Visit note: bagging plant, palletizing cells

The customer runs several bagging lines, with his own fitters and his own repair budget. He wants a palletizing robot arm on a pedestal, with a vacuum gripper for filled bags. Other plants have the same job, so plan for 500 a year.

**The work**
- Load at the tool flange: 180 kg, gripper included. Reach to the flange's axis: 3,195 mm.
- Bags weigh up to 40 kg. One every 7 s, with a 90° swing between conveyor and pallet.
- Pallets stand on the floor. Bag centres lie 1.6 to 2.5 m from the robot's vertical axis. The top of the first layer is 250 mm above the floor, that of the last 1.8 m.
- Bags stay level and are laid lengthwise or crosswise; either end may lead.
- This cell needs a 200° working arc with the gripper fitted. Later cells need the bare arm to turn a full circle.
- 5,000 h a year for ten years.

**The place**
- Dusty hall, hosed down at times: IP65, 5 to 45 °C.
- The feet must stand within 1.4 × 1.4 m.
- The arm without pedestal and gripper may weigh 1,250 kg at most. The plant's truck lifts it on tines of 125 × 50 mm.
- A separate control cabinet supplies 400 V drives and 24 V. Air is at 6 bar.
- Other tools must fit later: flange to ISO 9409-1, 125 mm circle, six M10.

**What the fitters asked for**
- Any motor changed without taking the arm apart; all the arm's cables changed within one shift.
- Axis zeros found again after a repair without measuring the whole cell.
- If air or 24 V fails, nothing that is raised may sink.

They lose more money to waiting for repairs than to anything else, so wearing parts should be easy to see and to reach.

## Design

**1. How high the shoulder must stand**

With its slide run out, the gripper hangs 992 mm below the flange, and the flange 250 mm below the wrist axis. For a bag top at 1.8 m the wrist is therefore at 3,042 mm. On the floor, the shoulder would be at 675 mm. At 2.5 m out it would need √(1,870² + 2,367²) = 3,017 mm of arm, but link and forearm give 2,570. On a 1,140 mm pedestal it needs √(1,870² + 1,227²) = 2,237 mm. The blower fits underneath.

**2. Five axes, and a motor to keep the bag level**

A1 turns the column, A2 the link arm, A3 the forearm; A5 levels the flange and A6 turns the bag. Two alternatives lose:
- Levelling rods need no A5 motor, but put at least four loaded pivots in the dust for the fitters to grease.
- A forearm roll axis adds about 30 kg of motor and reducer, and bags that stay level never need it.

The lengths are 350 mm from A1 to the shoulder, 1,350 for the link, 1,220 for the forearm and 280 to A6. With the link 5° above level and the forearm level, reach is 350 + 1,350 cos 5° + 1,220 + 280 = 3,195 mm.

**3. Gas carries over half of the shoulder's load**

At full reach the payload puts 180 × 9.81 × 2.845 = 5.0 kN m on A2. The arm, estimated at 435 kg centred 1.4 m out, adds 6.0. The A2 drive holds 5.2.
- Without a counterbalance, the motor's torque would have to double, and the reducer's rating to rise from 7 to 11 kN m.
- A coil spring of equal pull, 24.4 to 35 kN over 247 mm, has a rate of 43 N/mm and must be deflected 0.81 m at full pull. The pivots are only 601 to 848 mm apart.

A pull cylinder with two 0.95 litre gas accumulators fits. Bore 60 and rod 30 give 2,121 mm². At about 165 bar that is 35 kN on a 195 mm lever, or 6.8 kN m, so A2 holds about 4.2. Its greatest pull is 250 bar × 2,121 mm² = 53 kN.

**4. What each axis needs and has**

The gearing is taken to pass on 80% of motor torque; reducer ratings cap the result.

| Axis | Needs | Rated / peak |
|---|---|---|
| A1 | acceleration of about 3,200 kg m² | 3.9 / 9.8 kN m |
| A2 | 4.2 kN m | 5.2 / 15.3 |
| A3 | 2.65 load + 1.17 wrist + 0.41 forearm = 4.2 kN m | 4.4 / 11.0 |
| A5 | 180 × 9.81 × 0.28 = 0.49 kN m, plus the wrist | 1.1 / 3.1 |
| A6 | acceleration only | 0.49 / 1.2 |

Three axes use a 27 N m motor and two an 11 N m one, so there are only two sizes to stock. All three large ones have the 53 N m brake that A2 needs (section 11), so one spare fits them all. The fastest, A2, turns at 107/6 × 239.2 = 4,270 rpm, below the motors' 4,500. The cycloidal reducers carry each joint on their own bearings.

**5. Iron up to the elbow, aluminium beyond it**

Base, column and link arm are ductile iron, for stiffness. Forearm and swing frame are aluminium A356: 10 kg at the middle of the forearm costs A3 60 N m. All are hollow sand castings, which suits their size and 500 a year. They need 1.5° of draft, 4 mm of stock on most machined faces, and openings that carry the cores.

Two 160 × 80 mm pockets run through the base for the truck's tines.

**6. More than a full circle, with a hard stop**

A fixed stop would end A1 short of 360°. The stop pin therefore slides 112 mm each way in a rail, and A1 gets ±185°. A runaway brings ½ × 3,200 × 1.83² = 5.4 kJ. At an estimated 220 kN, buffer and dog crush and are renewed. The A1 zero gauge has its own holder, so the stop's force does not pass through it.

**7. Cables that twist, and a hose that cannot**

The cables rise through the hollow A1. Its 560 mm between clamps twists 185°/0.56 m = 330° a metre. Jacketed motor cables do not bear that, so their cores run singly there, in fine-stranded PTFE. The air splits into two 6 mm hoses. The set then runs through the link arm and along the forearm; the gripper's cable and air go on down the hollow A6.

The 55 mm suction hose would leave no room for them in A6's 60 mm bore, so it hangs outside. While it is fitted, software keeps A1 between −50° and +185°, and A6 within ±90°.

**8. Holding a bag by its skin**

The foam lip's 298 mm opening at 0.3 bar holds 0.03 × 69,700 mm² = 2.1 kN. If the skin lies on the grid, the 260 mm bore behind it still gives 1.59 kN. A 40 kg bag lifted at 1 g needs 0.78, and bags ask for twice that; a 192 mm bore would give only 0.87. The grid keeps the skin off the port.

An air cylinder of bore 63 lifts the head 200 mm with 1.68 kN. A pilot-operated check valve in its lower port shuts if air or 24 V fails.

**9. Making**

- Pedestal: sawn S235 tube, laser-cut feet and gussets, S355 top. The robot's seat is milled after welding, from 30 mm down to 27.
- Castings: milled; where motor and reducer sit on opposite sides of a wall, the second set-up is probed from a bore of the first.
- Pins, rod and trailing stop: 42CrMo4, turned; the pins' journals and the rod are ground.
- Pinions and centre gears: 16MnCr5, hobbed and case-hardened.
- Brackets and connector box: laser-cut sheet, bent or welded as needed.
- Gripper: 6061 plates, sawn 6063 profile, turned bowl.
- Bought: motors, reducers, accumulators, seals, bearings, blower, air cylinder, valves, sensors, connectors.

**10. Assembly and service**

1. Set up the blower on its stand, then the welded pedestal over it; fit the locating pins.
2. On a stand open from below, join column, A1 reducer and base.
3. Add link arm, forearm and wrist, each with its reducers.
4. Fit the A1 cable tube, then the motors with their pinions.
5. Pin in the counterbalance; mount gripper, brackets and boxes.
6. Lay the cable set, then close its clamps and covers.
7. Set the robot on two pins and eight M24 bolts; fit the hose.

In service, a sprung probe finds a notch on A1, A2, A3 and A5; A6 has two marks.

**11. Check against the brief**

- 180 kg: not shown yet. On estimated masses A3 has only about 4% in hand at rest, which a full load centred 0.1 m outside the flange's axis uses up, so the forearm and wrist must be weighed. If they are heavier, or such loads are wanted, A3 needs a larger reducer.
- Reach 3,195 mm: met.
- Bag places: met; from 1.6 to 2.5 m out on every layer, A2 runs from −100° to −30° (its range is −140° to −5°), A3 from 59° to 136° (0° to 155°) and A5 from −92° to 2° (−120° to 60°).
- Level bags, lengthwise or crosswise: met; A6's 180° covers every direction if either end may lead.
- 40 kg bags: to be tested. On the grid the margin is 1.59/0.78 = 2.0, as bags ask. The sum covers only a straight lift at 1 g; the sideways pull of a fast swing, and leaky bags, are to be tested. So is whether the lip, 353 mm across, still seals on the narrowest bag.
- 7 s: to be tested. A 90° swing takes about 1.5 s and a slide stroke 0.7 s, so two swings and four strokes leave 1.2 s.
- Working arc: met, 235° with the hose. Full circle with a bare arm: met, 370°.
- 50,000 h: to be tested. The counterbalance bearings reach (79/38)^(10/3) = 11.5 million turns, or 76,000 h at 150 turns an hour (45° and back every 6 s, a little faster than the cell's 7 s). The reducers' life, and the motors' mean torque over the cycle, have still to be worked out.
- IP65, and 5 to 45 °C: to be tested. At 5 °C the gas pulls about 5% less, so A2 then holds about 4.5 of its 5.2 kN m.
- Feet within 1.4 m: met, 1,230 mm square.
- Arm under 1,250 kg: estimated 1,093 kg, to be weighed. Tines: met.
- 400 V, 24 V and 6 bar: met. Tool flange: met, with the 125 mm circle, six M10 and an 80 mm pilot. For tools that centre on the flange's outside, its 188 mm rim steps down to 160 mm. The reducer's screws therefore sit on a 140 mm circle, where their heads reach out to 140 + 13 = 153 mm; on 152 mm they would reach 165.
- Motor change: to be tested. Each comes off with its pinion by four screws, but the arm must be propped first, since the brake comes off with its motor, and the A1 motor's way past the counterbalance must be tried. In place of a makeshift prop, A2, A3 and A5 need struts that hold both ways at any angle, since a motor can die anywhere and the counterbalance can lift an unloaded arm; their loads have to be worked out.
- Cables in one shift: to be tested. The lower A1 clamp is reached only with the robot lifted off its pedestal.
- Zeros: to be tested. The probes and marks are there, but not yet proof of how closely they repeat.
- Wearing parts in sight and reach: partly met. Hose, foam lip, bellows and stop buffers are outside; the seals of reducers and cylinder are not. Will the buyer stock a spare counterbalance and reducers instead?
- No sinking: not yet met for the bag. Spring-applied brakes and the check valve hold arm and slide; to be tested. A spring opens the vacuum valve and air shuts it, so it stays open when air fails. The blower is fed through a hand-operated motor circuit breaker with a 400 V undervoltage release, so it runs on without 24 V; a contactor with a 24 V coil would drop the bag. If the blower stops, the bag is lost, since no vacuum is stored. A mains failure stops blower and 24 V together, so spring-closed fingers must hold the raised bag from below; their weight, time and room beside laid bags have to be worked out. While they are open to pick up or lay a bag, only suction holds it, and a mains failure would still lose it. That stays open: how far the bag could fall must be worked out, and the buyer asked whether he allows it.

Two more points are unsettled. The gas pressure is read only on a gauge at service. Should it leak away, A2's brake must hold all 11 kN m, or 11,000/239.2 = 46 N m at the motor; it has 53. A pressure switch must also stop the robot; its cable's way from the swinging cylinder to the cabinet has to be worked out. At A6's full ±350° the gripper's cable and hose would twist 600° a metre, which they do not bear in steady work. So the software must keep A6 within ±90°, or 155° a metre, whenever they are fitted, even without the suction hose.

Not yet in the model that follows, and holding up its release: bag fingers, arm struts and gas switch.

design.py (build123d, millimetres) builds the pieces and their assembly, and ends with product, the parts list, where each made piece names the folder of its shop programs. Part 1 of 5:

FILE: design.py
"""Five-axis palletizing robot (180 kg, 3195 mm reach) on its pedestal, with a vacuum bag gripper."""

import math
from collections import namedtuple
from functools import cache
from types import SimpleNamespace as Sizes

from build123d import *


# ---------------------------------------------------------------------------------------------- sizes
# In the frames of column, link arm, forearm and wrist, -x is forward and -y is the side of the motors.


def facing(origin, normal, x_dir=None):
    """A plane that looks along normal."""
    return Plane(origin, x_dir or ((0, 1, 0) if abs(normal[0]) > 1e-6 else (1, 0, 0)), normal)


def polar(radius, angle, x=0, y=0):
    return (x + radius * math.cos(math.radians(angle)), y + radius * math.sin(math.radians(angle)))


def circle_of(diameter, count, start=0):
    return [polar(diameter / 2, start + 360 * k / count) for k in range(count)]


def grid(xs, ys):
    return [(x, y) for x in xs for y in ys]


def both(*values):
    return [side * v for v in values for side in (-1, 1)]


UP, DOWN, FAR, NEAR, REAR, FRONT = (0, 0, 1), (0, 0, -1), (0, 1, 0), (0, -1, 0), (1, 0, 0), (-1, 0, 0)

# Axes
SHOULDER_OUT, SHOULDER_UP, LINK_LENGTH, FOREARM_LENGTH, WRIST_OUT, WRIST_DOWN = 350, 675, 1350, 1220, 280, 250
POSE = {"A1": 87, "A2": -61, "A3": 93, "A5": -32, "A6": 0}
LIMITS = {"A1": (-185, 185), "A2": (-140, -5), "A3": (0, 155), "A5": (-120, 60), "A6": (-350, 350)}
SPEEDS = {"A1": 105, "A2": 107, "A3": 114, "A5": 173, "A6": 242}

# Shop standards
DRAFT, STOCK = 1.5, 4  # castings: degrees from the parting, and machining stock
PLAY, PILOT_PLAY, EASY_PLAY = 0.05, 0.03, 0.2  # running fits, the pilots that centre a pinion (H7/h7), and easy fits, all taken off the shaft
BACKLASH = 0.12  # what a gear's teeth are thinned by
EDGE_BREAK, FLAME_BREAK = 0.3, 1  # chamfers on the milled and the flame-cut edges that a hand meets
CORD, CORD_ROOM, GASKET, TUBE_GLAND = 3, 2.4, (1, 0.8), 3.6  # O-rings and flat gaskets, free and squeezed; the depth of an O-ring's recess round a cable tube
PITCH = {3: 0.5, 4: 0.7, 5: 0.8, 6: 1, 8: 1.25, 10: 1.5, 12: 1.75, 16: 2, 20: 2.5, 24: 3}
CLEAR = {3: 3.4, 4: 4.5, 5: 5.5, 6: 6.6, 8: 9, 10: 11, 12: 13.5, 16: 17.5, 20: 22, 24: 25}
HEAD = {3: (5.5, 2.5), 4: (7, 3), 5: (8.5, 4), 6: (10, 5), 8: (13, 6), 10: (16, 8), 12: (18, 10), 16: (24, 14)}  # ISO 4762 head and key

# Angled motor sockets: thread, flange, and the mouth's place over and beside the foot
M23, M40 = Sizes(d=23, flange=30, up=26, out=30), Sizes(d=40, flange=42, up=34, out=40)

# Servomotors: IEC 60072 flanges FF215 and FF130, shafts with DIN 6885 keys; rated is the torque at rest, on amps.
# Their windings make 86 and 89 V at 1000 rpm, so 400 V turn them at the 4270 rpm of A2 and the 3720 of A5
MAIN_MOTOR = Sizes(name="Main motor", flange=190, corner=244, body=172, thick=16, length=268, pilot=180, pcd=215, m=12, screw=35,
                   shaft=32, out=58, key=10, key_top=19, hub=50, bearing=(35, 72, 17), sockets=((M40, 135), (M23, 205)), rated=27, peak=80, amps=19, kg=26)
WRIST_MOTOR = Sizes(name="Wrist motor", flange=122, corner=154, body=108, thick=12, length=235, pilot=110, pcd=130, m=8, screw=25,
                    shaft=24, out=50, key=8, key_top=15, hub=40, bearing=(25, 52, 15), sockets=((M23, 150), (M23, 195)), rated=11, peak=35, amps=7.5, kg=11)

# Two-stage cycloidal reducers, which a gear maker builds to these sizes
# case_z: nose, both faces of the flange, end. sunk: the pockets of the case's screws, and the angle of the first. cranks: journal, eccentric, journal bearing. teeth: sun, planet. offset: module, pinion, wheel.
REDUCERS = {
    "A1": Sizes(hub=380, pilot=430, nose=432, flange=510, case_z=(17, 60, 142, 150), sunk=(40, 9), end=146, planet_z=(150, 170), bore=120,
                case_bolts=(476, 20, 16, 70), hub_bolts=(324, 18, 16, 55), pins=(52, 190, 10, 2.2), race=(360, 410, 20), disc=(58, 24),
                cranks=(30, 44, 56), module=2, teeth=(80, 50), offset=(2, 22, 146), motor=MAIN_MOTOR, motor_z=300, rated=3920, kg=120),
    "A2": Sizes(hub=310, pilot=356, nose=356, flange=410, case_z=(12, 50, 90, 136), sunk=(0, 0), end=138, planet_z=(142, 158), bore=60,
                case_bolts=(384, 24, 12, 60), hub_bolts=(276, 18, 16, 70), pins=(52, 156, 9, 1.8), race=(300, 340, 18), disc=(54, 24),
                cranks=(30, 44, 56), module=1.5, teeth=(20, 92), offset=None, motor=MAIN_MOTOR, motor_z=-45, rated=7000, kg=98),
    "A3": Sizes(hub=222, pilot=264, nose=264, flange=312, case_z=(12, 40, 75, 122), sunk=(0, 0), end=124, planet_z=(128, 144), bore=40,
                case_bolts=(288, 24, 12, 60), hub_bolts=(192, 18, 12, 50), pins=(52, 116, 7, 1.4), race=(214, 250, 16), disc=(48, 22),
                cranks=(25, 38, 47), module=1.5, teeth=(17, 71), offset=None, motor=MAIN_MOTOR, motor_z=265, rated=4410, kg=50),
    "A5": Sizes(hub=176, pilot=202, nose=202, flange=240, case_z=(8, 26, 50, 84), sunk=(0, 0), end=86, planet_z=(89, 101), bore=44,
                case_bolts=(222, 16, 8, 40), hub_bolts=(148, 12, 10, 40), pins=(40, 87, 6, 1.3), race=(168, 190, 11), disc=(34, 15),
                cranks=(17, 26, 32), module=1.25, teeth=(18, 58), offset=None, motor=WRIST_MOTOR, motor_z=-30, rated=1225, kg=19),
    "A6": Sizes(hub=176, pilot=202, nose=202, flange=240, case_z=(6, 14, 63, 78), sunk=(0, 0), end=82, planet_z=(86, 98), bore=70,
                case_bolts=(222, 16, 8, 65), hub_bolts=(140, 12, 8, 25), pins=(52, 88, 5, 1), race=(168, 190, 10), disc=(30, 13),
                cranks=(14, 22, 26), module=1.5, teeth=(57, 30), offset=(1.5, 46, 128), motor=WRIST_MOTOR, motor_z=208, rated=490, kg=17),
}
DOWEL, DOWEL_LENGTH = 10, 24  # ISO 2338 h8, bonded into each carrier face
FACE_RINGS = {"A2": 104, "A3": 74, "A5": 74}  # bores of the O-rings that keep the oil behind the carriers' faces
DATUM_BORES = {"A2": 96, "A3": 126, "A5": 66}  # milled through with the pilot on one side and probed for that on the other, so that the sun runs true in its planets
DRAINS = {"A1": (99, 31, 0), "A6": (56, 21, -3)}  # M10 x 1 plugs in the upright cases, just over the output seal: angle, height, and the passage's offset
# Hollow axes: centre gear (bore, wheel from and to), its bearings 6826 and 6815 with the upper one's height, cable tube
HOLLOWS = {"A1": Sizes(bore=116, wheel_z=(200, 216), bearing=(130, 165, 18), bearing_z=225, tube=(110, 100), flange=142, pcd=128, motor_angle=0, motor_turn=0),
           "A6": Sizes(bore=68, wheel_z=(128, 142), bearing=(75, 95, 10), bearing_z=178, tube=(65, 60), flange=100, pcd=84, motor_angle=216, motor_turn=126)}
END_PLAY = 0.5  # a centre gear's lower journal slides in its bearing, and the shoulder stands clear by this

# Where each carrier's face lies across or up its link
A1_FACE, A2_FACE, A3_FACE, A5_FACE, FLANGE_THICK = 215, -25, 115, -85, 22
A1_SEAT = facing((0, 0, A1_FACE), UP)  # in base and column
A2_IN_COLUMN, A2_IN_LINK = facing((-SHOULDER_OUT, A2_FACE, SHOULDER_UP), FAR), facing((0, A2_FACE, 0), FAR)
A3_IN_LINK, A3_IN_FOREARM = facing((0, A3_FACE, LINK_LENGTH), NEAR), facing((0, A3_FACE, 0), NEAR)
A5_IN_FOREARM, A5_IN_WRIST = facing((-FOREARM_LENGTH, A5_FACE, 0), FAR), facing((0, A5_FACE, 0), FAR)
A6_IN_WRIST, A6_IN_TOOL = facing((-WRIST_OUT, 0, FLANGE_THICK - WRIST_DOWN), UP), facing((0, 0, FLANGE_THICK), UP)
A3_MOTOR_TURN = 191  # its sockets look toward the wrist

# Mastering: at these angles the probe of an axis's cartridge, pressed down by a dial gauge, is at the bottom of the notch on the next link; on A6 two marks line up
MASTERING = {"A1": -45, "A2": -22, "A3": 77, "A5": -55, "A6": 0}
GAUGES = {"A1": (270, 135), "A2": (268, 109), "A3": (246, 44), "A5": (142, 55)}  # each cartridge's seat about its axis: radius and angle
CAP, PROBE, LONG_PROBE, PROBE_GAP = (28, 19), 60, 78, 2  # the white cap; from the seat to the tip, whose spring holds it clear of the notch
NOTCH, NOTCH_SHANK, NOTCH_DEPTH = (12, 16), (6, 10), 2
MARK_ANGLE, MARK_DEPTH = 101, 0.8
GAUGE_DOWEL = (6, 20)  # ISO 2338 h8: two locate the holder of the A1 cartridge on the column, and two the post of its notch on the base

# Pedestal
PEDESTAL, PEDESTAL_HEIGHT, TUBE, TUBE_WALL, TUBE_CORNER = 1050, 1140, 160, 6, 10
TOP_THICK, FOOT, FOOT_THICK, MID_RAIL_DOWN = 27, 340, 12, 585
TOP_PLATE, TOP_DRAIN = 30, (-280, 0)  # the robot's seat is milled into this plate after welding; what falls through the hollow A1 runs off by the drain
GUSSET, GUSSET_THICK = (80, 120), 10
STAND, STAND_AT, STAND_HEIGHT, STAND_PLATE, STAND_TUBE, STAND_WALL, STAND_CORNER = 340, (10, -50), 372, 8, 40, 3, 4
STAND_FOOT = (100, 50, 6)
BLOWER, BLOWER_AXIS, BLOWER_FEET = 360, 170, grid(both(116), (-115, 15))
BLOWER_GLAND, BLOWER_PORTS = facing((160, -90, 352), REAR), [facing((x, 130, 48), FAR) for x in both(58)]  # the mouths of its lead's gland, its outlet and its inlet

# Base: its front looks toward -y; the fork pockets run from front to rear
FOOTPRINT, FOOT_CORNER, BASE_FOOT, BASE_WALL = 830, (360, 215), 27, 9
BASE_ROWS = [(25, 408, 345), (178, 388, 302), (197, 378, 290), (207, 352, 268), (213, 290, 225)]  # height, half width, half depth
POCKET_X, POCKET_Z, POCKET = 277, 144, (160, 80, 30)
BASE_BOLTS, BASE_PINS = grid(both(235, 320), both(382)), [(348, 322), (-348, -322)]
LOCATING_PIN = (20, 50, 22)  # diameter, length, and how deep it sits in the pedestal
LEDGE_Z, POST_Y, POST = 110, -270, (96, 112, 110)  # the gauge post: foot and top diameter, height
TOWER, TOWER_Y, TOWER_Z, CABLE_PORT = 368, 385, 205, (90, 60, 118)  # width, rear face, top; port width, height and middle
# The controller's limits and the brakes stop A1. If it runs away, with 5.4 kJ at most, buffer and dog crush at about 220 kN and are renewed; the pin then bears 440 MPa
STOP_RADIUS, STOP_TRAVEL, STOP_PIN, STOP_RAIL = 305, 112, 60, (370, 130, 30)  # trailing stop of A1
RAIL_SCREWS, RAIL_GRIP = grid(both(30, 75, 120), both(53)), 17
JUNCTION, JUNCTION_Z, JUNCTION_SCREWS = (270, 160, 215), CABLE_PORT[2], grid(both(151), (-58, 0, 58))  # connector box: width, height, depth
CABLE_ENTRY, ENTRY_SCREWS = (130, 84, 20), grid(both(56), both(30))  # the split frame that seals the cable port

# Column
BARREL, CHEEK_IN, CHEEK_WALL, RECESS = 230, 8, 12, 168
DECK = [(255, 353), (255, 396, 40), (222, 446, 60), (150, 474, 60), (0, 484)]
CHEEK_ROWS = [(372, -240, 225, -240, 2.0), (400, -322, 216, -243, 2.3), (440, -410, 200, -224, 2.9), (490, -485, 174, -194, 3.8), (550, -543, 138, -174, 5),
              (612, -571, 98, -166, 6), (675, -580, 48, -161, 6), (738, -571, -22, -157, 6), (796, -546, -100, -153, 6), (845, -505, -178, -149, 6),
              (881, -452, -250, -138, 6), (903, -380, -320, -108, 6)]  # height, front, rear, outer face, fullness
FRAME_Y = (-160, -130)
FRAME = [(-60, 750, 12), (50, 706, 200), (330, 688, 600), (735, 724, 77), (240, 392, 12), (120, 392, 12)]
WINDOW = [(46, 638, 8), (292, 625, 15), (328, 556, 15), (166, 478, 15)]
PIVOT, PIVOT_BOSS, PIVOT_Y = (455, 622), 148, (-158, 190)

# Link arm: height, half width, inner face, outer face
LINK_PARTING, LINK_WALL = 180, 10
LINK_ROWS = [(0, 200, 128, 204), (130, 190, 134, 268), (270, 168, 140, 322), (450, 146, 146, 336), (650, 130, 148, 330), (850, 124, 145, 312),
             (1050, 125, 138, 286), (1220, 134, 131, 260), (1350, 146, 126, 240)]
LINK_HEAD, HEAD_Y, CORE_HOLE = 308, 250, (940, 46)
CRANK, BALANCER_Y, FORK_GAP, FORK_Y = (205, 20), 245, 48, (172, 294)  # the counterbalance's pin on the link arm
FORK_SPOT, FORK_BOSSES = 58, (32, 38.4)  # the spot faces of the bosses inside the fork, and the gap between them as cast and as milled
A2_STOP_RADIUS, A2_LUGS = 250, (34, 190)
A3_STOP_RADIUS, A3_BLOCK = 200, (-84, -60)
BUFFER = (36, 24)  # rubber stop buffer: diameter, height
OVERRUN = 2  # degrees from the end of an axis's range to its buffer

# Forearm: distance from the elbow, underside, top, near face, far face, width of the facets
FOREARM_PARTING, FOREARM_WALL, ELBOW, FOREARM_TIP = 10, 11, 316, 248
FOREARM_ROWS = [(0, -160, 160, -148, 34, 32), (90, -143, 176, -147, 35, 40), (210, -108, 186, -142, 38, 56), (390, -88, 168, -126, 48, 60), (600, -90, 134, -96, 66, 56),
                (820, -102, 110, -62, 84, 52), (1030, -115, 102, -34, 96, 50), (1220, -116, 102, -24, 92, 50)]

# Wrist
WRIST_RING, WRIST_RING_Y, WRIST_PARTING = 244, -130, -16

# Counterbalance: 250 bar, 53 kN and 10 kN m at most, after a fast stroke forward at 55 C. From 0 to 55 C it leaves the A2 drive under 5 kN m to hold, with a bare flange or full load.
BORE, ROD, BARREL_D, BARREL_Z, ROD_THREAD = 60, 30, 80, (85, 395), 22
HONE_RELIEF, LOCK_NUT = (61, 12), (105, 15)  # where the hone runs out under the weld; slotted nut DIN 981 KM16
MANIFOLD, MANIFOLD_BACK, MANIFOLD_Z, PISTON, ROD_SPAN = (98, 98, 60), 50, 385, 40, (82, 484)  # ROD_SPAN: the rod's shoulders, from the eye
# Both pivots: sealed two-row full-complement roller bearings NNF 5008, C 79 and C0 116 kN. That is 2.2 times the greatest pull, and over 70,000 h at 38 kN and 45 degrees and back every 6 s
EYE_BEARING, SNAP_RING = (40, 68, 38, 37), (74, 65.8, 2)  # bore, outside, widths of inner and outer ring; its two WRE 68: outside, groove, thickness
PIN_PLAY, PIN_NECK, CLAMP_GAP = 0.02, 48, 0.3  # both pins are ground to g6; keeper and pin head stand clear, so that their screws clamp the inner rings
REAR_EYE, ROD_EYE, EYE_THICK, FOOT_CAP, FOOT_RELIEF = 124, 98, 36, (100, 68, 114), 6
FOOT_FLOOR, BARREL_THREAD_END = BARREL_Z[0] - 1, FOOT_CAP[2] + LOCK_NUT[1] + 5  # the barrel is backed off the floor until the vessels stand right, and locked
VESSEL, VESSEL_OFFSET = (120, 175), 76
GAS_CHARGE, OIL_CHARGE = 105, 115  # bar at 20 C: the nitrogen in the empty vessels, and the oil that is filled in at dead centre, A2 = -99
VESSEL_SPOTS = grid([VESSEL_OFFSET], both(VESSEL_OFFSET))

# Cable clamps, their bracket and riser, and the resolver box
CLAMP, CLAMP_SCREWS, CLAMP_BORES = (72, 30, 49), grid(both(28), [0]), (29, 22)
RISER_OUT, RISER_UP, RISER_FOOT, RISER_SLOPE = 90, 130, (-14, 17), 60  # its screws from A1, and its clamp over them; heel and toe of its foot; the angle of its web
BRACKET, BRACKET_THICK, BRACKET_SCREWS, SHELF_CLAMP, SHELF_POST = (130, 46, 100), 6, grid(both(30), [0]), (0, 58), (-52, 86)
SHELF_UP, SHELF_TURNS = 32, (0, 50, 90)  # the shelf's top over the bracket's screws; the ways a clamp can lie on it
HOSE_STAY, STAY_RING = (30, 220, 10), 162  # a flat bar under the column's shelf; its ring, from the middle of its screws
CABLE_POST, POST_TIE, TIE_MOUNT = (25, 370), 227, (19, 6)  # the post's tie, from its foot
RDC, RDC_WALL, RDC_FLOOR, RDC_LID_SCREWS, RDC_SCREWS = (150, 200, 52), 5, 8, grid(both(67), both(92)), grid(both(35), both(62))
BOARD, BOARD_AT, BOARD_SCREWS = (128, 104, 1.6), (0, 30, 16), grid(both(58), (-22, 46))
RDC_LID, RDC_GASKET, LID_SPACER = 5, (3, 2), 7  # a stiff lid on closed-cell foam, free and squeezed down to its spacers
GLAND_X, GLAND_Z = [-50, -30, -10, 10, 30, 50], 24

# Gripper: z is 0 at the tool flange's face
TOOL_PCD, TOOL_PILOT, TOOL_RIM = 125, 80, (160, 10)  # ISO 9409-1-125-6-M10; diameter and height of the rim that a tool can centre on
BOX, PLATE, SIDE_THICK, PROFILE, RAIL_LENGTH = (230, 380, 450), 15, 15, (40, 80), 860
STROKE, GUIDE_Y, GUIDE, YOKE_Z, YOKE = 200, 98, 20, -765, (60, 250, 20)
HEAD_BLOCK, DUCT, DUCT_Y, VALVE_Y, BOWL, LIP = (140, 150, 90), (100, 50, 5), (-75, 335), 265, (318, 45), (353, 20)
OUTRIGGER, OUTRIGGER_Z = (560, 130, 88, 50), -106  # length, width, depth at root and tip; its top


# ---------------------------------------------------------------------------------------------- features

Drilled = namedtuple("Drilled", "at way d depth tap tap_depth pitch ream")
Seat = namedtuple("Seat", "plane d inner height lead")  # a round machined recess: its floor, diameter, the opening in it, its height and lead-in


def holes(plane, spots, d, depth, ream=False):
    """Holes into the face on plane."""
    return [Drilled(plane.from_local_coords((*spot, 0)), -plane.z_dir, d, depth, 0, 0, 0, ream) for spot in spots]


def tapped(plane, spots, m, length, pitch=None, through=False):
    """Tapped holes; blind ones are drilled three pitches deeper than the thread."""
    pitch = pitch or PITCH[m]
    return [h._replace(tap=m, tap_depth=length, pitch=pitch) for h in holes(plane, spots, round(m - pitch + 0.01, 1), length + (0 if through else 3 * pitch))]


def flipped(plane, z=0):
    """The plane at height z over plane, looking the other way."""
    return Plane(plane.offset(z).origin, plane.x_dir, -plane.z_dir)


def spun(plane, angle, x=0, y=0):
    """The plane moved to (x, y) in itself and turned about its normal."""
    return Plane(plane.location * Pos(x, y) * Rot(0, 0, angle))


def radial(plane, angle, radius, z):
    """A plane on a barrel about the normal of plane, looking outward."""
    turned_plane = spun(plane, angle)
    return Plane(turned_plane.from_local_coords((radius, 0, z)), plane.z_dir, turned_plane.x_dir)


def side_view(y):
    """The plane across the arm at y, in which a sketch has x to the rear and z up; it looks toward -y."""
    return facing((0, y, 0), NEAR)


def rectangle(width, height, radius=0, x=0, y=0):
    return [(x + i * width / 2, y + j * height / 2, radius) for i, j in ((-1, -1), (1, -1), (1, 1), (-1, 1))]


def outline(corners):
    """A closed wire through corners (x, y) or (x, y, radius)."""
    points, arcs = [Vector(*c[:2]) for c in corners], []
    for k, corner in enumerate(corners):
        here, radius = points[k], corner[2] if len(corner) > 2 else 0
        back, on = (points[k - 1] - here).normalized(), (points[(k + 1) % len(points)] - here).normalized()
        half = math.radians(back.get_angle(on)) / 2
        leg = radius / math.tan(half)
        arcs.append((here + back * leg, here + (back + on).normalized() * (radius / math.sin(half) - radius), here + on * leg) if radius else (here,))
    edges = []
    for arc, following in zip(arcs, arcs[1:] + arcs[:1]):
        edges += [Edge.make_three_point_arc(*arc)] if len(arc) > 1 else []
        edges += [Edge.make_line(arc[-1], following[0])] if (arc[-1] - following[0]).length > 1e-6 else []
    return Wire(edges)


def sketch(corners, plane=Plane.XY):
    face = Face(outline(corners))
    return plane.location * (face if face.normal_at().Z > 0 else -face)


def prism(corners, plane, height, mode=Mode.ADD):
    return extrude(sketch(corners, plane), height, dir=plane.z_dir, mode=mode)


def slab(corners, thickness, edge=EDGE_BREAK):
    """A level plate with both rims broken."""
    underside, *_, top = prism(corners, Plane.XY, thickness).faces().sort_by(Axis.Z)
    chamfer(underside.edges() + top.edges(), edge)


def spindle(profile, plane=Plane.XY):
    """The solid that a profile of corners (r, z) sweeps about the normal of plane."""
    return plane.location * Solid.revolve(sketch(profile, Plane.XZ), 360, Axis.Z)


def turned(profile, plane=Plane.XY, mode=Mode.ADD):
    return revolve(plane.location * sketch(profile, Plane.XZ), Axis(plane.origin, plane.z_dir), mode=mode)


def ring(outer, inner, z0, z1, chamfer=0):
    """The profile of a ring or disc, from diameters."""
    r, i, c = outer / 2, inner / 2, chamfer
    outside = [(r - c, z0), (r, z0 + c), (r, z1 - c), (r - c, z1)] if c else [(r, z0), (r, z1)]
    return outside + ([(i + c, z1), (i, z1 - c), (i, z0 + c), (i + c, z0)] if c and i else [(i, z1), (i, z0)])


def drill(table):
    """Takes a table of holes out of the part in hand."""
    bits = []
    for h in table:
        thread = [(h.tap / 2, -1), (h.tap / 2, h.tap_depth), (h.d / 2, h.tap_depth)] if h.tap else [(h.d / 2, -1)]
        floor = [(h.d / 2, h.depth)] if h.depth > h.tap_depth else []
        bits.append(spindle([(0, -1), *thread, *floor, (0, h.depth + 0.3 * h.d)], Plane(h.at, z_dir=h.way)))
    add(bits, mode=Mode.SUBTRACT)


def machine(seats):
    """Takes round seats out of the part in hand, each with its lead-in chamfer."""
    cuts = []
    for s in seats:
        r = s.d / 2
        mouth = [(r, s.height - s.lead), (r + s.lead + 0.5, s.height + 0.5)] if s.lead else [(r, s.height + 0.5)]
        cuts.append(spindle([(0, 0), (r, 0), *mouth, (0, s.height + 0.5)], s.plane))
    add(cuts, mode=Mode.SUBTRACT)


def drafted(corners, plane, above, below=0, edge=4):
    """A pad that leans in from its outline on the parting plane, to one side or both, with rounded edges."""
    with BuildPart() as pad:
        for height, way in ((above, 1), (below, -1)):
            if height:
                face = sketch(corners, plane)
                extrude(face if way > 0 else -face, height, taper=DRAFT)
                if edge:
                    fillet(pad.faces().sort_by(Axis(plane.origin, plane.z_dir * way))[-1].edges(), edge)
    return pad.part


def barrel(diameter, above, below, edge_above=5, edge_below=5):
    """The profile of a cast drum whose widest circle lies in the parting."""
    r, slope = diameter / 2, math.tan(math.radians(DRAFT))
    return [(0, -below), (r - slope * below, -below, edge_below), (r, 0), (r - slope * above, above, edge_above), (0, above)]


def half_oval(x0, x1, height, fullness):
    """Half a full-cornered oval from x1 over to x0, which leaves the parting with draft."""
    middle, half, lean = (x0 + x1) / 2, (x1 - x0) / 2, abs(height) * math.tan(math.radians(2 * DRAFT))
    points = []
    for k in range(17):
        c, s = math.cos(k * math.pi / 16), math.sin(k * math.pi / 16)
        reach = (abs(c) ** fullness + abs(s) ** fullness) ** (-1 / fullness)
        points.append(Vector(middle + (half - lean * reach * s) * reach * c, height * reach * s))
    return Edge.make_spline(points, parameters=list(range(17)))


def faceted(u0, u1, v0, v1, parting, low, high, radius):
    """A box section from u0 to u1 wide at the parting, with a facet (width, depth) at each corner of its low and its high side."""
    slope, corners = math.tan(math.radians(2 * DRAFT)), []
    for v, (wide, deep), way, ends in ((v0, low, -1, (u0, u1)), (v1, high, 1, (u1, u0))):
        flank = abs(v - parting) - deep
        lean, r = way * slope * flank, min(radius, 0.8 * flank)
        corners += [(ends[0], parting), (ends[0] - lean, v - way * deep, r), (ends[0] - way * wide, v, radius), (ends[1] + way * wide, v, radius), (ends[1] + lean, v - way * deep, r)]
    return corners


def toothed(module, teeth):
    """The face of an involute spur gear, 20 degrees, with a tooth on +x."""
    pitch_r = module * teeth / 2
    base_r, root_r, tip_r = pitch_r * math.cos(math.radians(20)), pitch_r - 1.25 * module, pitch_r + module

    def half_angle(r):
        roll = math.acos(min(base_r / r, 1))
        return math.degrees((math.pi * module / 2 - BACKLASH) / (2 * pitch_r) + math.tan(math.radians(20)) - math.radians(20) - math.tan(roll) + roll)

    start_r, edges = max(base_r, root_r), []
    for k in range(teeth):
        at = lambda r, side, tooth=k: polar(r, 360 * tooth / teeth + side * half_angle(r))
        for side in (-1, 1):
            edges.append(Edge.make_three_point_arc(at(start_r, side), at(pitch_r, side), at(tip_r, side)))
            edges += [Edge.make_line(at(root_r, side), at(start_r, side))] if start_r > root_r else []
        edges += [Edge.make_line(at(tip_r, -1), at(tip_r, 1)), Edge.make_line(at(root_r, 1), at(root_r, -1, k + 1))]
    return Face(Wire(edges))


def case_spots(unit):
    return circle_of(*unit.case_bolts[:2], unit.sunk[1])


def hub_spots(unit):
    return circle_of(*unit.hub_bolts[:2])


def dowel_spot(unit):
    """On +x, inside the carrier's bolt circle."""
    return [(unit.hub_bolts[0] / 2 - HEAD[unit.hub_bolts[2]][0] / 2 - DOWEL, 0)]


def motor_spots(motor):
    return circle_of(motor.pcd, 4, 45)


def motor_plane(axis, seat):
    """The face that an axis's motor stands on, looking toward the motor; seat is its reducer's plane."""
    unit = REDUCERS[axis]
    if unit.offset:
        module, pinion, wheel = unit.offset
        return spun(seat.offset(unit.motor_z), HOLLOWS[axis].motor_turn, *polar(module * (pinion + wheel) / 2, HOLLOWS[axis].motor_angle))
    if unit.motor_z > 0:
        return spun(seat.offset(unit.motor_z), A3_MOTOR_TURN)
    return spun(flipped(seat, unit.motor_z), 0 if axis == "A2" else 180)


def motor_seats(axis, seat, face_d, opening):
    motor, plane = REDUCERS[axis].motor, motor_plane(axis, seat)
    return [Seat(plane, face_d, opening, STOCK + 1, 0), Seat(plane.offset(-4 - CORD_ROOM), motor.pilot, opening, 4 + CORD_ROOM, 1)]


def motor_holes(axis, seat):
    motor = REDUCERS[axis].motor
    return tapped(motor_plane(axis, seat), motor_spots(motor), motor.m, motor.screw - motor.thick + 3)


def case_seats(axis, seat, face_d):
    """The face and the pilot bore for a reducer's case."""
    unit = REDUCERS[axis]
    face = flipped(seat, unit.case_z[2])
    return [Seat(face, face_d, unit.pilot - 2 * STOCK, STOCK + 1, 0), Seat(face.offset(-16), unit.pilot, unit.pilot - 2 * STOCK, 16, 1)]


def hub_seats(axis, seat, opening, height):
    """The pilot bore for a reducer's carrier, and the recess for the O-ring in its floor."""
    return [Seat(seat, REDUCERS[axis].hub, opening, height, 1), Seat(seat.offset(-CORD_ROOM), FACE_RINGS[axis] + 2 * CORD, opening, CORD_ROOM, 0)]


def datum_bore(axis, face, length):
    return Seat(face.offset(-length), DATUM_BORES[axis], DATUM_BORES[axis] - 10, length, 0)


def case_room(axis, *beyond):
    """The profile of the cored oil room round a reducer, in that reducer's plane: stock at the pilot, then a relief and the corners given."""
    unit = REDUCERS[axis]
    r, z = unit.pilot / 2, unit.case_z[2]
    return [(0, z - 50), (r - STOCK, z - 50), (r - STOCK, z + 10), (r + 3, z + 17), *beyond]


def case_holes(axis, seat):
    unit = REDUCERS[axis]
    m, length = unit.case_bolts[2:]
    return tapped(flipped(seat, unit.case_z[2]), case_spots(unit), m, length - unit.case_z[2] + unit.case_z[1] + unit.sunk[0] + 4)


def hub_holes(axis, seat, wall):
    unit = REDUCERS[axis]
    return holes(seat, hub_spots(unit), CLEAR[unit.hub_bolts[2]], wall + 1) + holes(seat, dowel_spot(unit), DOWEL, DOWEL_LENGTH / 2, ream=True)


def oil_holes(planes, wall):
    """M18 x 1.5 ports through a wall."""
    return [h._replace(depth=wall) for plane in planes for h in tapped(plane, [(0, 0)], 18, 16, 1.5)]


def port_holes(plane, depth):
    """An M8 x 1 port for a grease nipple or a breather, and the 4 mm passage behind it."""
    return tapped(plane, [(0, 0)], 8, 9, 1) + holes(plane.offset(-10), [(0, 0)], 4, depth - 10)


def cartridge_holes(plane, wall):
    return [h._replace(depth=wall) for h in tapped(plane, [(0, 0)], 8, 12, 1)]


def notch_holes(plane):
    return holes(plane, [(0, 0)], NOTCH_SHANK[0], NOTCH_SHANK[1] + 2, ream=True)


def dowel_holes(plane, spots, depth=GAUGE_DOWEL[1] / 2 + 2):
    return holes(plane, spots, GAUGE_DOWEL[0], depth, ream=True)


def gauge_span(probe=PROBE):
    """From the seat of a cartridge to that of its notch."""
    return probe + PROBE_GAP + NOTCH[1]


def zero_mark(radius, z0, z1):
    """Cuts the mark of A6 down the rim of the part in hand."""
    prism([(radius - MARK_DEPTH, 0), (radius + 1, -MARK_DEPTH - 1), (radius + 1, MARK_DEPTH + 1)], spun(Plane.XY.offset(z0), MARK_ANGLE), z1 - z0, Mode.SUBTRACT)


def earth_seat(plane):
    """A bare spot face for the lug of an earth wire."""
    return Seat(plane, 26, 0, 4, 0)


def buffer_holes(planes):
    return [h for plane in planes for h in tapped(plane, [(0, 0)], 8, 15)]


def hollow_seats(axis, seat):
    """The seat of the centre gear's upper bearing with its relief, from below; the recess for the cable tube's O-ring and its bore, from above."""
    hollow, top = HOLLOWS[axis], REDUCERS[axis].motor_z
    (inner, outer, width), cored = hollow.bearing, hollow.tube[0] - 2 * STOCK
    floor = flipped(seat, hollow.bearing_z + width)
    return [Seat(floor, outer, cored, width + 3, 1), Seat(floor.offset(-2), (inner + outer) / 2 + 2, cored, 2, 0),
            Seat(seat.offset(top - TUBE_GLAND), hollow.tube[0] - EASY_PLAY + 2 * CORD_ROOM, cored, TUBE_GLAND, 0), Seat(seat.offset(top - 20), hollow.tube[0], cored, 20 - TUBE_GLAND, 0)]


def hollow_room(axis):
    """The cored way from the centre gear up through those seats."""
    hollow, top = HOLLOWS[axis], REDUCERS[axis].motor_z
    seat, bore, floor = hollow.bearing[1] / 2 - STOCK, hollow.tube[0] / 2, hollow.bearing_z + hollow.bearing[2] - 3
    return [(seat, hollow.bearing_z - 3), (seat, floor), (bore + 3, floor), (bore + 3, top - 19), (bore - STOCK, top - 12), (bore - STOCK, top + 50), (0, top + 50)]


def tube_spots(axis):
    return circle_of(HOLLOWS[axis].pcd, 4, 45)


def face_off(flats, depth=12):
    """Takes the stock off flat faces of the part in hand: plane, width, height."""
    for plane, width, height in flats:
        prism(rectangle(width, height, 10), plane, depth, Mode.SUBTRACT)


def spoke(angle, r0, r1, v0, v1, radius, x=0, y=0):
    """The corners of a lug from r0 to r1 along the ray at angle, and from v0 to v1 to the left of it."""
    return [(*polar(v, angle + 90, *polar(r, angle, x, y)), radius) for r, v in ((r0, v0), (r1, v0), (r1, v1), (r0, v1))]


def stop_face(radius, angle, way, y, x=0, z=0):
    """A face on the ray at angle in the side view, looking anticlockwise (way 1) or clockwise (-1)."""
    (px, pz), (nx, nz) = polar(radius, angle, x, z), polar(1, angle + 90 * way)
    return Plane((px, y, pz), FAR, (nx, 0, nz))


# ---------------------------------------------------------------------------------------------- base

BASE_DECK, BASE_BORE = 30, 230  # the wall under the A1 carrier, and the opening in it
TOWER_TOP, TOWER_REAR = facing((0, STOP_RADIUS, TOWER_Z), UP), facing((0, TOWER_Y, JUNCTION_Z), FAR)
BASE_EARTH = facing((-96, TOWER_Y, 166), FAR, FRONT)
BASE_RISER = spun(flipped(A1_SEAT), 0, 0, RISER_OUT)  # under the A1 carrier
POST_SEAT, POST_SCREWS, POST_DOWELS = facing((0, POST_Y, LEDGE_Z), UP), grid(both(22), [-12]), grid(both(38), [0])


def base_hull(rows):
    """A body through level ovals."""
    return Solid.make_loft([Pos(0, 0, z) * Wire([half_oval(-x, x, y, 3.4), half_oval(-x, x, -y, 3.4)]) for z, x, y in rows], ruled=True)


def fork_pockets(wall=0):
    """Their mouths widen outward, so that the side walls end blunt."""
    width, height, radius = POCKET
    tunnel = lambda side, more, y0, y1: Solid.extrude(sketch(rectangle(width + more + 2 * wall, height + 2 * wall, radius + wall, side * (POCKET_X + more / 2), POCKET_Z), side_view(y0)), (0, y1 - y0, 0))
    return [tunnel(side, 0, 400, -400) + tunnel(side, 10, 400, 176 - wall) + tunnel(side, 10, wall - 176, -400) for side in (-1, 1)]


def fork_rooms():
    """The fork pockets, whose roofs and outer sides are relieved between the ends that the tines bear on"""
    middle = Plane.XY.offset(POCKET_Z)
    return [pocket + drafted(rectangle(116, 340, 50, side * (POCKET_X - 12)), middle, 54, edge=8) + drafted(rectangle(116, 300, 50, side * (POCKET_X + 40)), middle, 30, 22, edge=8)
            for pocket, side in zip(fork_pockets(), (-1, 1))]


def base_notch(wall=0):
    """The recess in the front, where the gauge post stands."""
    corners = lambda half, back: [(-half, back, 30), (-half - 50, -420, 5), (half + 50, -420, 5), (half, back, 30)]
    return Solid.make_loft([Pos(0, 0, z) * outline(corners(half + wall, back + wall)) for z, half, back in ((LEDGE_Z + 2 - 2 * wall, 92, -206), (260, 98, -202))])


@cache
def base_skin():
    half = FOOTPRINT / 2
    foot = [(x * i, y * j, r) for i, j in ((1, 1), (-1, 1), (-1, -1), (1, -1)) for x, y, r in ((half, FOOT_CORNER[1], 300), (FOOT_CORNER[0], half, 40))[::i * j]]
    with BuildPart() as skin:
        add(base_hull(BASE_ROWS))
        add(base_notch(), mode=Mode.SUBTRACT)
        add(drafted(foot, Plane.XY.offset(-STOCK), BASE_FOOT + STOCK + 2, edge=5))
        add(drafted(rectangle(TOWER + 12, 200, 14, 0, TOWER_Y - 92), Plane.XY.offset(20), TOWER_Z + STOCK - 20))
        turned([(0, 200), (201, 200), (200, A1_FACE + 8, 3), (0, A1_FACE + 8)])
    return skin.part


@cache
def base_room():
    """The hollow under the deck, the bore for the cables and their port at the rear"""
    (z0, x0, y0), (_, x1, y1), roof = *BASE_ROWS[:2], A1_FACE - BASE_DECK - 2
    with BuildPart() as vault:
        add(drafted(rectangle(368, 464, 40, 0, -4), Plane.XY.offset(roof - 10), 24, edge=8))
        turned([(0, roof - 20), (184, roof - 20), (184, roof), (200, roof + 20), (0, roof + 20)], mode=Mode.SUBTRACT)
    with BuildPart() as room:
        add(base_hull([(-50, x0 - BASE_WALL - 14, y0 - BASE_WALL - 4), (-STOCK, x0 - BASE_WALL - 10, y0 - BASE_WALL), (z0, x0 - BASE_WALL - 11, y0 - BASE_WALL - 1), (roof, x1 - BASE_WALL - 3, y1 - BASE_WALL - 3)]))
        prism(rectangle(TOWER - 50, 160, 20, 0, TOWER_Y - 104), Plane.XY.offset(BASE_FOOT), roof - BASE_FOOT - 9)
        add(vault.part)
        add(fork_pockets(BASE_WALL), mode=Mode.SUBTRACT)
        for x in both(POCKET_X + 43):
            prism(rectangle(240, 100, 0, x, POCKET_Z + 20), side_view(400), 800, Mode.SUBTRACT)
        add(base_notch(BASE_WALL + 2), mode=Mode.SUBTRACT)
        prism(rectangle(*CABLE_PORT[:2], 25, 0, CABLE_PORT[2]), side_view(TOWER_Y + 70), 130)
        turned([(0, 150), (BASE_BORE / 2 + 12, 150), (BASE_BORE / 2 + 12, roof - 2), (BASE_BORE / 2 + 2, 195, 15), (BASE_BORE / 2, 270), (0, 270)])
    return room.part


def base_seats():
    unit = REDUCERS["A1"]
    under_deck = [Seat(spun(flipped(A1_SEAT, -BASE_DECK), 0, *spot), 26, 0, 3, 0) for spot in hub_spots(unit)]
    return [Seat(A1_SEAT, unit.hub, BASE_BORE - 4, 8, 1), Seat(POST_SEAT, POST[0] + 2, 0, 3, 0), *under_deck, *(Seat(facing((*spot, BASE_FOOT), UP), 48, 0, 3, 0) for spot in BASE_BOLTS)]


def base_flats():
    return [(facing((0, 0, 0), DOWN), FOOTPRINT + 20, FOOTPRINT + 20), (TOWER_TOP, TOWER + 30, STOP_RAIL[1] + 10), (spun(TOWER_REAR, 0, 0, -10), TOWER + 30, JUNCTION[1] + 26)]


def base_holes():
    return (hub_holes("A1", A1_SEAT, BASE_DECK + 2) + holes(Plane.XY.offset(BASE_FOOT), BASE_BOLTS, CLEAR[24], BASE_FOOT + 1)
            + holes(Plane.XY.offset(BASE_FOOT + 2), BASE_PINS, LOCATING_PIN[0], BASE_FOOT + 4, ream=True) + tapped(POST_SEAT, POST_SCREWS, 8, 16) + dowel_holes(POST_SEAT, POST_DOWELS)
            + tapped(TOWER_TOP, RAIL_SCREWS, 12, 32, through=True) + tapped(TOWER_REAR, JUNCTION_SCREWS, 6, 15) + tapped(TOWER_REAR, ENTRY_SCREWS, 5, 13) + tapped(BASE_EARTH, [(0, 0)], 6, 13))


def make_base():
    with BuildPart() as base:
        add(base_skin())
        add(base_room(), mode=Mode.SUBTRACT)
        add(fork_rooms(), mode=Mode.SUBTRACT)
        face_off(base_flats())
        machine(base_seats())
        drill(base_holes())
    return base.part


# ---------------------------------------------------------------------------------------------- rotating column

SHOULDER = (-SHOULDER_OUT, SHOULDER_UP)
PIVOT_FACE, PIVOT_END = facing((PIVOT[0], PIVOT_Y[1], PIVOT[1]), FAR), facing((PIVOT[0], PIVOT_Y[0], PIVOT[1]), NEAR)
PIVOT_BORE, PIVOT_SCREWS = 66, circle_of(102, 6)
COLUMN_PAD = A1_SEAT.offset(REDUCERS["A1"].motor_z)
COLUMN_RISER, COLUMN_BRACKET = spun(COLUMN_PAD, 0, 0, RISER_OUT), facing((-80, 260, 382), FAR)
RDC_SLOPE = 34  # the web under the pivot boss, which carries the resolver box
WEB_BLEND = 40  # the counterbalance bends that web at every stroke, so it runs into the boss and the motor's pad with this radius
RDC_SEAT = Plane(Pos(385, -15, 486) * Rot(0, -RDC_SLOPE, 0) * Rot(180, 0, 0))
COLUMN_GAUGE, COLUMN_CAP = spun(side_view(0), 0, *polar(*GAUGES["A2"], *SHOULDER)), radial(A2_IN_COLUMN, -215, BARREL + 2, -35)
COLUMN_HOSE_CLAMP = spun(side_view(FRAME_Y[0]), 22, 297, 656)
CROWN_FLAT = (facing((-SHOULDER_OUT, -55, 899), UP), 96, 140)  # where the lugs were on which the casting stands while its foot is milled
COLUMN_FILLER = facing((*polar(140, 112), 470), UP)  # the oil of A1 goes in here
HOLDER_ANGLE, HOLDER_SUNK, HOLDER_DOWELS = 144, 3, grid([0], both(14))  # the holder of the A1 cartridge sits between two of the case's screws, away from the stop dog
HOLDER_SEAT = radial(Plane.XY, HOLDER_ANGLE, DECK[0][0] - HOLDER_SUNK, 373)
HOLDER_FLAT = (spun(HOLDER_SEAT, 90, -4), 100, 40)


def column_stops():
    """The two posts that the link arm's buffers meet, and the rib between them"""
    reach = math.degrees(BUFFER[1] / A2_STOP_RADIUS) + OVERRUN
    angles = (A2_LUGS[0] + 90 + LIMITS["A2"][0] - reach, A2_LUGS[1] + 90 + LIMITS["A2"][1] + reach)
    rib = spoke(sum(angles) / 2 + 180, A2_STOP_RADIUS - 26, A2_STOP_RADIUS - 6, -100, 100, 6, *SHOULDER)
    return [rib, *(spoke(angle, A2_STOP_RADIUS - 30, A2_STOP_RADIUS + 22, *span, 10, *SHOULDER) for angle, span in zip(angles, ((-44, 2), (-2, 44))))]


def cheek(rows, wall=0):
    """The side of the column, which flows from the A1 ring up round the shoulder."""
    return Solid.make_loft([Pos(0, -wall, z) * Wire([half_oval(front + 1.6 * wall, rear - 1.6 * wall, face + 2 * wall, fullness), half_oval(front + 1.6 * wall, rear - 1.6 * wall, CHEEK_IN, 4)])
                            for z, front, rear, face, fullness in rows])


def column_well():
    """The open room behind the cheek, where the A1 motor and the cables stand."""
    corners = [(FRAME_Y[0] + 14, 452, 12), (FRAME_Y[1] + 4, 560, 200), (FRAME_Y[1] + 4, 960), (60, 960), (60, 452)]
    return Solid.extrude(sketch(corners, Plane.YZ.offset(-100)), (400, 0, 0))


def column_web():
    """The web from the deck up to the pivot boss, drawn along and across the resolver box's seat."""
    foot, head, under, top = -170, 130, -6, 42
    corners = [(foot, under, 8), (head, under, 8), (head, 100, 8), (67, 100, 8), (51, top, WEB_BLEND), (-57, top, WEB_BLEND), (-87, 66, 8), (foot, top, 8)]
    return [(*polar(across, RDC_SLOPE + 90, *polar(along, RDC_SLOPE, RDC_SEAT.origin.X, RDC_SEAT.origin.Z)), radius) for along, across, radius in corners]


@cache
def column_skin():
    parting, pad_top, crown = side_view(0), COLUMN_PAD.origin.Z + STOCK + 1, CHEEK_ROWS[-1][0] - 0.5
    with BuildPart() as skin:
        add(cheek(CHEEK_ROWS))
        add(column_well(), mode=Mode.SUBTRACT)
        prism([(0, crown), (-200, crown - 5), (-200, crown + 9), (200, crown + 9), (200, crown - 5)], Plane.YZ.offset(-500), 300, Mode.SUBTRACT)  # draft
        add(drafted(FRAME, side_view(FRAME_Y[1]), FRAME_Y[1] - FRAME_Y[0], edge=9))
        prism(WINDOW, side_view(FRAME_Y[1] + 10), 150, Mode.SUBTRACT)
        turned([(0, DECK[0][1]), *DECK])
        add(drafted([(-78, 430, 12), (222, 394, 12), (330, 484, 8), (272, 496, 10), (272, pad_top, 12), (-78, pad_top, 12)], parting, 100, 104, edge=5))
        turned(barrel(PIVOT_BOSS, -FRAME_Y[1] + 10, STOCK + PIVOT_Y[1]), spun(parting, 0, *PIVOT))
        add(drafted(column_web(), parting, -FRAME_Y[1] + 6, 96, edge=3))
        add(drafted(rectangle(142, 54, 12, COLUMN_BRACKET.origin.X, COLUMN_BRACKET.origin.Z + 4), side_view(180), 0, COLUMN_BRACKET.origin.Y + STOCK - 180))
        add([drafted(post, parting, 20, 118) for post in column_stops()])
        add(drafted(spoke(GAUGES["A2"][1], BARREL - 16, GAUGES["A2"][0] + 13, -13, 13, 12, *SHOULDER), parting, 3, 30, edge=2))  # the ear of the cartridge
        add(drafted(rectangle(74, 32, 6, 135, 377), side_view(-180), 80, edge=0) & spindle(ring(2 * DECK[0][0] + 10, 0, DECK[0][1], DECK[1][1])))  # a pad on the ring
    return skin.part


@cache
def column_rooms():
    """The A1 gear room; the A2 motor recess with the reducer's pocket and the hollow of the cheek."""
    unit = REDUCERS["A2"]
    with BuildPart() as gear_room:
        turned(case_room("A1", (218, 204, 20), (150, 238, 40), (104, 242, 8), (100, HOLLOWS["A1"].bearing_z - 3, 4), *hollow_room("A1")), A1_SEAT)
        turned([(0, -120), (36, -120), (36, -76), (86, -36, 6), (70, -22), (70, 50), (0, 50)], motor_plane("A1", A1_SEAT))
        add([spindle([(0, -90), (20, -90), (20, -37, 10), (0, -37)], spun(COLUMN_PAD, 0, 92, y)) for y in both(68)])
    with BuildPart() as shoulder:
        add(cheek(CHEEK_ROWS[1:-2], CHEEK_WALL))
        prism(rectangle(400, 800, 0, 130), Plane.XY, 1000, Mode.SUBTRACT)
        turned([(0, 0), (240, 0), (240, 424, 20), (156, 466, 20), (0, 474)], mode=Mode.SUBTRACT)
        turned(ring(2 * BARREL - 18, 0, -300, 100), A2_IN_COLUMN, Mode.SUBTRACT)
        floor, lining = unit.motor_z - STOCK, BARREL - 26
        turned([(0, -240), (RECESS, -240), (RECESS, -102), (lining, -88, 8), (lining, floor, 10), (45, floor), (45, STOCK), (unit.hub / 2 - STOCK, STOCK), (unit.hub / 2 - STOCK, 8),
                (166, 8), (170, -12, 6), (lining, -12, 6), (184, 20), (184, 90), (0, 90)], A2_IN_COLUMN)
        prism(spoke(-30, 120, 240, -85, 40, 20, *SHOULDER), side_view(-78), 54)  # the way of the A2 motor's cables
    with BuildPart() as boss:
        r, length = PIVOT_BORE / 2 - STOCK, PIVOT_Y[1] - PIVOT_Y[0]
        turned([(0, -50), (r, -50), (r, 44), (58, 72, 15), (60, length - 40, 15), (r, length - 10), (r, length + 50), (0, length + 50)], flipped(PIVOT_FACE))
    return [gear_room.part, shoulder.part, boss.part]


def column_seats():
    cored = PIVOT_BORE - 2 * STOCK
    return [*case_seats("A1", A1_SEAT, 516), *hollow_seats("A1", A1_SEAT), motor_seats("A1", A1_SEAT, 0, 136)[1],
            *motor_seats("A2", A2_IN_COLUMN, 256, 86), *hub_seats("A2", A2_IN_COLUMN, 86, 8), datum_bore("A2", A2_IN_COLUMN, 42),
            *(Seat(spun(motor_plane("A2", A2_IN_COLUMN), 0, *spot), 26, 0, STOCK + 1, 0) for spot in hub_spots(REDUCERS["A2"])),
            Seat(PIVOT_FACE, PIVOT_BOSS, cored, STOCK + 1, 0), Seat(PIVOT_FACE.offset(-50), PIVOT_BORE, cored, 50, 1),
            Seat(COLUMN_FILLER, 26, 0, 8, 0), Seat(COLUMN_GAUGE, CAP[0] + 2, 0, 3, 0), Seat(PIVOT_END, 82, cored, 3, 0), Seat(PIVOT_END.offset(-16), PIVOT_BORE, cored, 16, 1)]


def column_flats():
    return [(spun(COLUMN_PAD, 0, 97, 2), 360, 212), (RDC_SEAT, RDC[0] + 6, RDC[1] + 6), (spun(COLUMN_BRACKET, 0, 0, -4), 160, 70)]

def column_holes():
    return (case_holes("A1", A1_SEAT) + motor_holes("A1", A1_SEAT) + tapped(COLUMN_PAD, tube_spots("A1"), 5, 13) + tapped(COLUMN_RISER, CLAMP_SCREWS, 6, 13)
            + hub_holes("A2", A2_IN_COLUMN, -REDUCERS["A2"].motor_z) + motor_holes("A2", A2_IN_COLUMN) + tapped(PIVOT_FACE, PIVOT_SCREWS, 12, 27)
            + tapped(RDC_SEAT, RDC_SCREWS, 6, 14) + tapped(COLUMN_BRACKET, BRACKET_SCREWS, 8, 14) + tapped(COLUMN_FILLER, [(0, 0)], 18, 22, 1.5, through=True)
            + cartridge_holes(COLUMN_GAUGE, 31) + cartridge_holes(COLUMN_CAP, 15) + tapped(COLUMN_HOSE_CLAMP, [(0, 0)], 8, 13)
            + tapped(HOLDER_SEAT, [(0, 0)], 8, 18) + dowel_holes(HOLDER_SEAT, HOLDER_DOWELS))


def make_column():
    with BuildPart() as column:
        add(column_skin())
        add(column_rooms(), mode=Mode.SUBTRACT)
        face_off([*column_flats(), CROWN_FLAT, HOLDER_FLAT], 8)
        machine(column_seats())
        drill(column_holes())
    return column.part


# ---------------------------------------------------------------------------------------------- link arm

ELBOW_WALL, COVER_SCREWS = 30, circle_of(256, 6)  # under the A3 carrier, and round the recess for its screws
HEAD_FACE = facing((0, HEAD_Y, LINK_LENGTH), FAR)
FORK_FACE, FORK_DEPTH, FORK_SCREWS = facing((CRANK[0], FORK_Y[1], CRANK[1]), FAR), 102, circle_of(63, 4, 45)
FORK_MIDDLE = FORK_FACE.offset(BALANCER_Y - FORK_Y[1] + (FORK_BOSSES[1] - EYE_BEARING[2]) / 2)  # the bearing lies against the inner cheek
FORK_CHEEK = FORK_Y[1] - BALANCER_Y - EYE_BEARING[2] / 2  # from the fork's face to the bearing
LINK_CLAMP, LINK_PAD, LINK_EARTH = facing((0, 200, 40), FAR), facing((0, 342, 520), FAR), facing((-72, 206, 26), FAR)
LINK_PLUGS = [facing((x, 197, z), FAR) for x, z in ((-95, -95), (60, -120))]
CORE_PLUG = spun(side_view(143), 0, 0, CORE_HOLE[0])
LINK_GATE = (facing((0, LINK_PARTING - 11, -REDUCERS["A2"].flange / 2 - 6), DOWN), 70, 40)  # what is left of the gate is milled flat
LUG_FACE, LUG_ANGLE = side_view(gauge_span()), GAUGES["A2"][1] - 90 - MASTERING["A2"]
LINK_NOTCHES = [spun(LUG_FACE, LUG_ANGLE, *polar(GAUGES["A2"][0], LUG_ANGLE)), radial(A3_IN_LINK, GAUGES["A3"][1] - 90 + MASTERING["A3"], GAUGES["A3"][0] - gauge_span(LONG_PROBE), -1)]
NOTCH_FLAT = (spun(LINK_NOTCHES[1], 90), 80, 22)
LINK_BUFFERS = [stop_face(A2_STOP_RADIUS, A2_LUGS[0], -1, 98), stop_face(A2_STOP_RADIUS, A2_LUGS[1], 1, 98),
                stop_face(A3_STOP_RADIUS, A3_BLOCK[0], -1, 101, 0, LINK_LENGTH), stop_face(A3_STOP_RADIUS, A3_BLOCK[1], 1, 101, 0, LINK_LENGTH)]


def link_body(rows, wall=0):
    sections = []
    for z, half, inner, outer in rows:
        parting = max(LINK_PARTING, inner + wall + 22)
        facet = (0.36 * half, 0.55 * (outer - wall - parting))
        sections.append(Pos(0, 0, z) * outline(faceted(wall - half, half - wall, inner + wall, outer - wall, parting, (22 - wall / 2, 15 - wall / 2), facet, 20 - wall)))
    return Solid.make_loft(sections)


def fork_gap(wall=0):
    """The room in which the counterbalance's rod eye swings."""
    x, z = CRANK
    return [(x - 55 - wall, -110), (x + 160, -110), (x + 160, 190 + wall), (x + 10 - wall, 190 + wall), (x - 55 - wall, z + 45, 50)]


@cache
def link_skin():
    parting, unit, (x, z) = side_view(LINK_PARTING), REDUCERS["A2"], CRANK
    block = [(*polar(r, angle, 0, LINK_LENGTH), 12) for r, angle in ((172, A3_BLOCK[0]), (232, A3_BLOCK[0]), (232, A3_BLOCK[1]), (172, A3_BLOCK[1]))]
    with BuildPart() as skin:
        add(link_body(LINK_ROWS))
        turned(barrel(unit.flange + 10, LINK_PARTING - A2_FACE - unit.case_z[2] + STOCK, 16, 2, 12), parting)
        turned(barrel(LINK_HEAD, LINK_PARTING - A3_FACE + 8, HEAD_Y - LINK_PARTING + STOCK, 6, 14), spun(parting, 0, 0, LINK_LENGTH))
        add(drafted([(x - 92, z - 52, 30), (x + 78, z - 52, 51), (150, 215, 15), (x - 92, 215, 15)], parting, LINK_PARTING - FORK_Y[0], FORK_Y[1] - LINK_PARTING + 2, edge=6))
        add([drafted(spoke(angle, 150, A2_STOP_RADIUS + out, *span, 24), parting, LINK_PARTING - LUG_FACE.origin.Y + 2, 10) for angle, out, span in zip(A2_LUGS, (62, 40), ((-1, 58), (-52, 1)))])
        add(drafted(block, side_view(150), 70, edge=6))
        add(drafted(rectangle(50, 40, 8, 0, LINK_GATE[0].origin.Z + 10), parting, 26, 4, edge=2))
        add([drafted(rectangle(92, 56, 14, 0, pad.origin.Z), side_view(pad.origin.Y - 14), 0, 14 + STOCK, edge=3) for pad in (LINK_CLAMP, LINK_PAD)])
    return skin.part


@cache
def link_rooms():
    """The hollow of the arm with two cable windows and the core hole; the A2 oil room; the fork's gap."""
    unit = REDUCERS["A2"]
    with BuildPart() as hollow:
        add(link_body([(70, 195, 131, 238), *LINK_ROWS[1:]], LINK_WALL))
        prism(rectangle(400, 300, 0, 0, LINK_LENGTH + 50), side_view(400), 400, Mode.SUBTRACT)
        turned(ring(unit.pilot + 40, 0, 0, 219), A2_IN_LINK, Mode.SUBTRACT)
        prism(fork_gap(LINK_WALL), side_view(FORK_Y[1] + 30), FORK_Y[1] + 30 - BALANCER_Y + FORK_GAP / 2 + LINK_WALL, Mode.SUBTRACT)
        turned([(0, 0), (146, 0), (146, -100), (158, -118), (158, -200), (0, -200)], A3_IN_LINK, Mode.SUBTRACT)
        prism(rectangle(110, 170, 40, 0, 160), side_view(380), 180)
        prism(rectangle(100, 250, 40, 0, 1040), side_view(380), 170)
        turned(ring(CORE_HOLE[1], 0, 0, 120), spun(side_view(200), 0, 0, CORE_HOLE[0]))
    with BuildPart() as oil_room:
        turned(case_room("A2", (unit.pilot / 2 + 3, 201, 25), (0, 201)), A2_IN_LINK)
    with BuildPart() as gap:
        prism(fork_gap(), side_view(BALANCER_Y + FORK_GAP / 2), FORK_GAP)
        for side in (FORK_MIDDLE, flipped(FORK_MIDDLE)):  # the flanks of the bosses lead the bearing in
            turned([(0, FORK_BOSSES[0] / 2), (FORK_SPOT / 2 - 6, FORK_BOSSES[0] / 2), (FORK_SPOT / 2 + 6, FORK_GAP / 2 + 1), (0, FORK_GAP / 2 + 1)], side, Mode.SUBTRACT)
    with BuildPart() as recess:
        turned([(0, 16), (62, 16, 8), (78, ELBOW_WALL + 2, 8), (132, ELBOW_WALL + 2, 12), (132, 96, 10), (115, 112, 5), (117, 190), (0, 190)], flipped(A3_IN_LINK))
    return [hollow.part, oil_room.part, gap.part, recess.part]


def link_arch():
    """The scoop at the foot of the arm that leads the cables in, with a boss for the earth screw"""
    return drafted(rectangle(196, 170, 40, 0, 25), side_view(380), 380 - LINK_CLAMP.origin.Y - 3, edge=5) - spindle([(0, -5), (14, -5), (10, 3), (0, 3)], LINK_EARTH)


def link_seats():
    unit = REDUCERS["A3"]
    return [*case_seats("A2", A2_IN_LINK, 424), *hub_seats("A3", A3_IN_LINK, 0, 8), earth_seat(LINK_EARTH), Seat(HEAD_FACE, LINK_HEAD - 16, 226, 14, 0), Seat(FORK_FACE, 82, 0, 3, 0), Seat(LINK_NOTCHES[0], NOTCH[0] + 4, 0, 2, 0),
            *(Seat(spun(flipped(A3_IN_LINK, -ELBOW_WALL), 0, *spot), 20, 0, 3, 0) for spot in hub_spots(unit))]


def fork_bores():
    """In line, for the journal and the neck of the counterbalance's pin."""
    neck = FORK_CHEEK + STOCK
    return [Seat(FORK_FACE.offset(-FORK_DEPTH), EYE_BEARING[0], 0, FORK_DEPTH, 1), Seat(FORK_FACE.offset(-neck), PIN_NECK, EYE_BEARING[0], neck, 1)]


def link_flats():
    return [(LINK_CLAMP, 84, 44), (LINK_PAD, 104, 68)]


def link_holes():
    return (case_holes("A2", A2_IN_LINK) + hub_holes("A3", A3_IN_LINK, ELBOW_WALL + 2) + tapped(HEAD_FACE, COVER_SCREWS, 6, 14) + tapped(FORK_FACE, FORK_SCREWS, 6, 14)
            + tapped(LINK_CLAMP, CLAMP_SCREWS, 6, 13) + tapped(LINK_PAD, [(0, 0)], 8, 13) + tapped(LINK_EARTH, [(0, 0)], 6, 13) + buffer_holes(LINK_BUFFERS) + oil_holes(LINK_PLUGS, 26)
            + [h for plane in LINK_NOTCHES for h in notch_holes(plane)] + tapped(LUG_FACE.offset(2), [polar(A2_STOP_RADIUS + 44, LUG_ANGLE - 1)], 12, 20))


def make_link_arm():
    with BuildPart() as link:
        add(link_skin())
        add(link_arch(), mode=Mode.SUBTRACT)
        add(link_rooms(), mode=Mode.SUBTRACT)
        face_off(link_flats(), 6)
        face_off([LINK_GATE, NOTCH_FLAT])
        machine(link_seats() + fork_bores())
        turned(ring(FORK_SPOT, 0, *both(FORK_BOSSES[1] / 2)), FORK_MIDDLE, Mode.SUBTRACT)
        drill(link_holes())
    return link.part
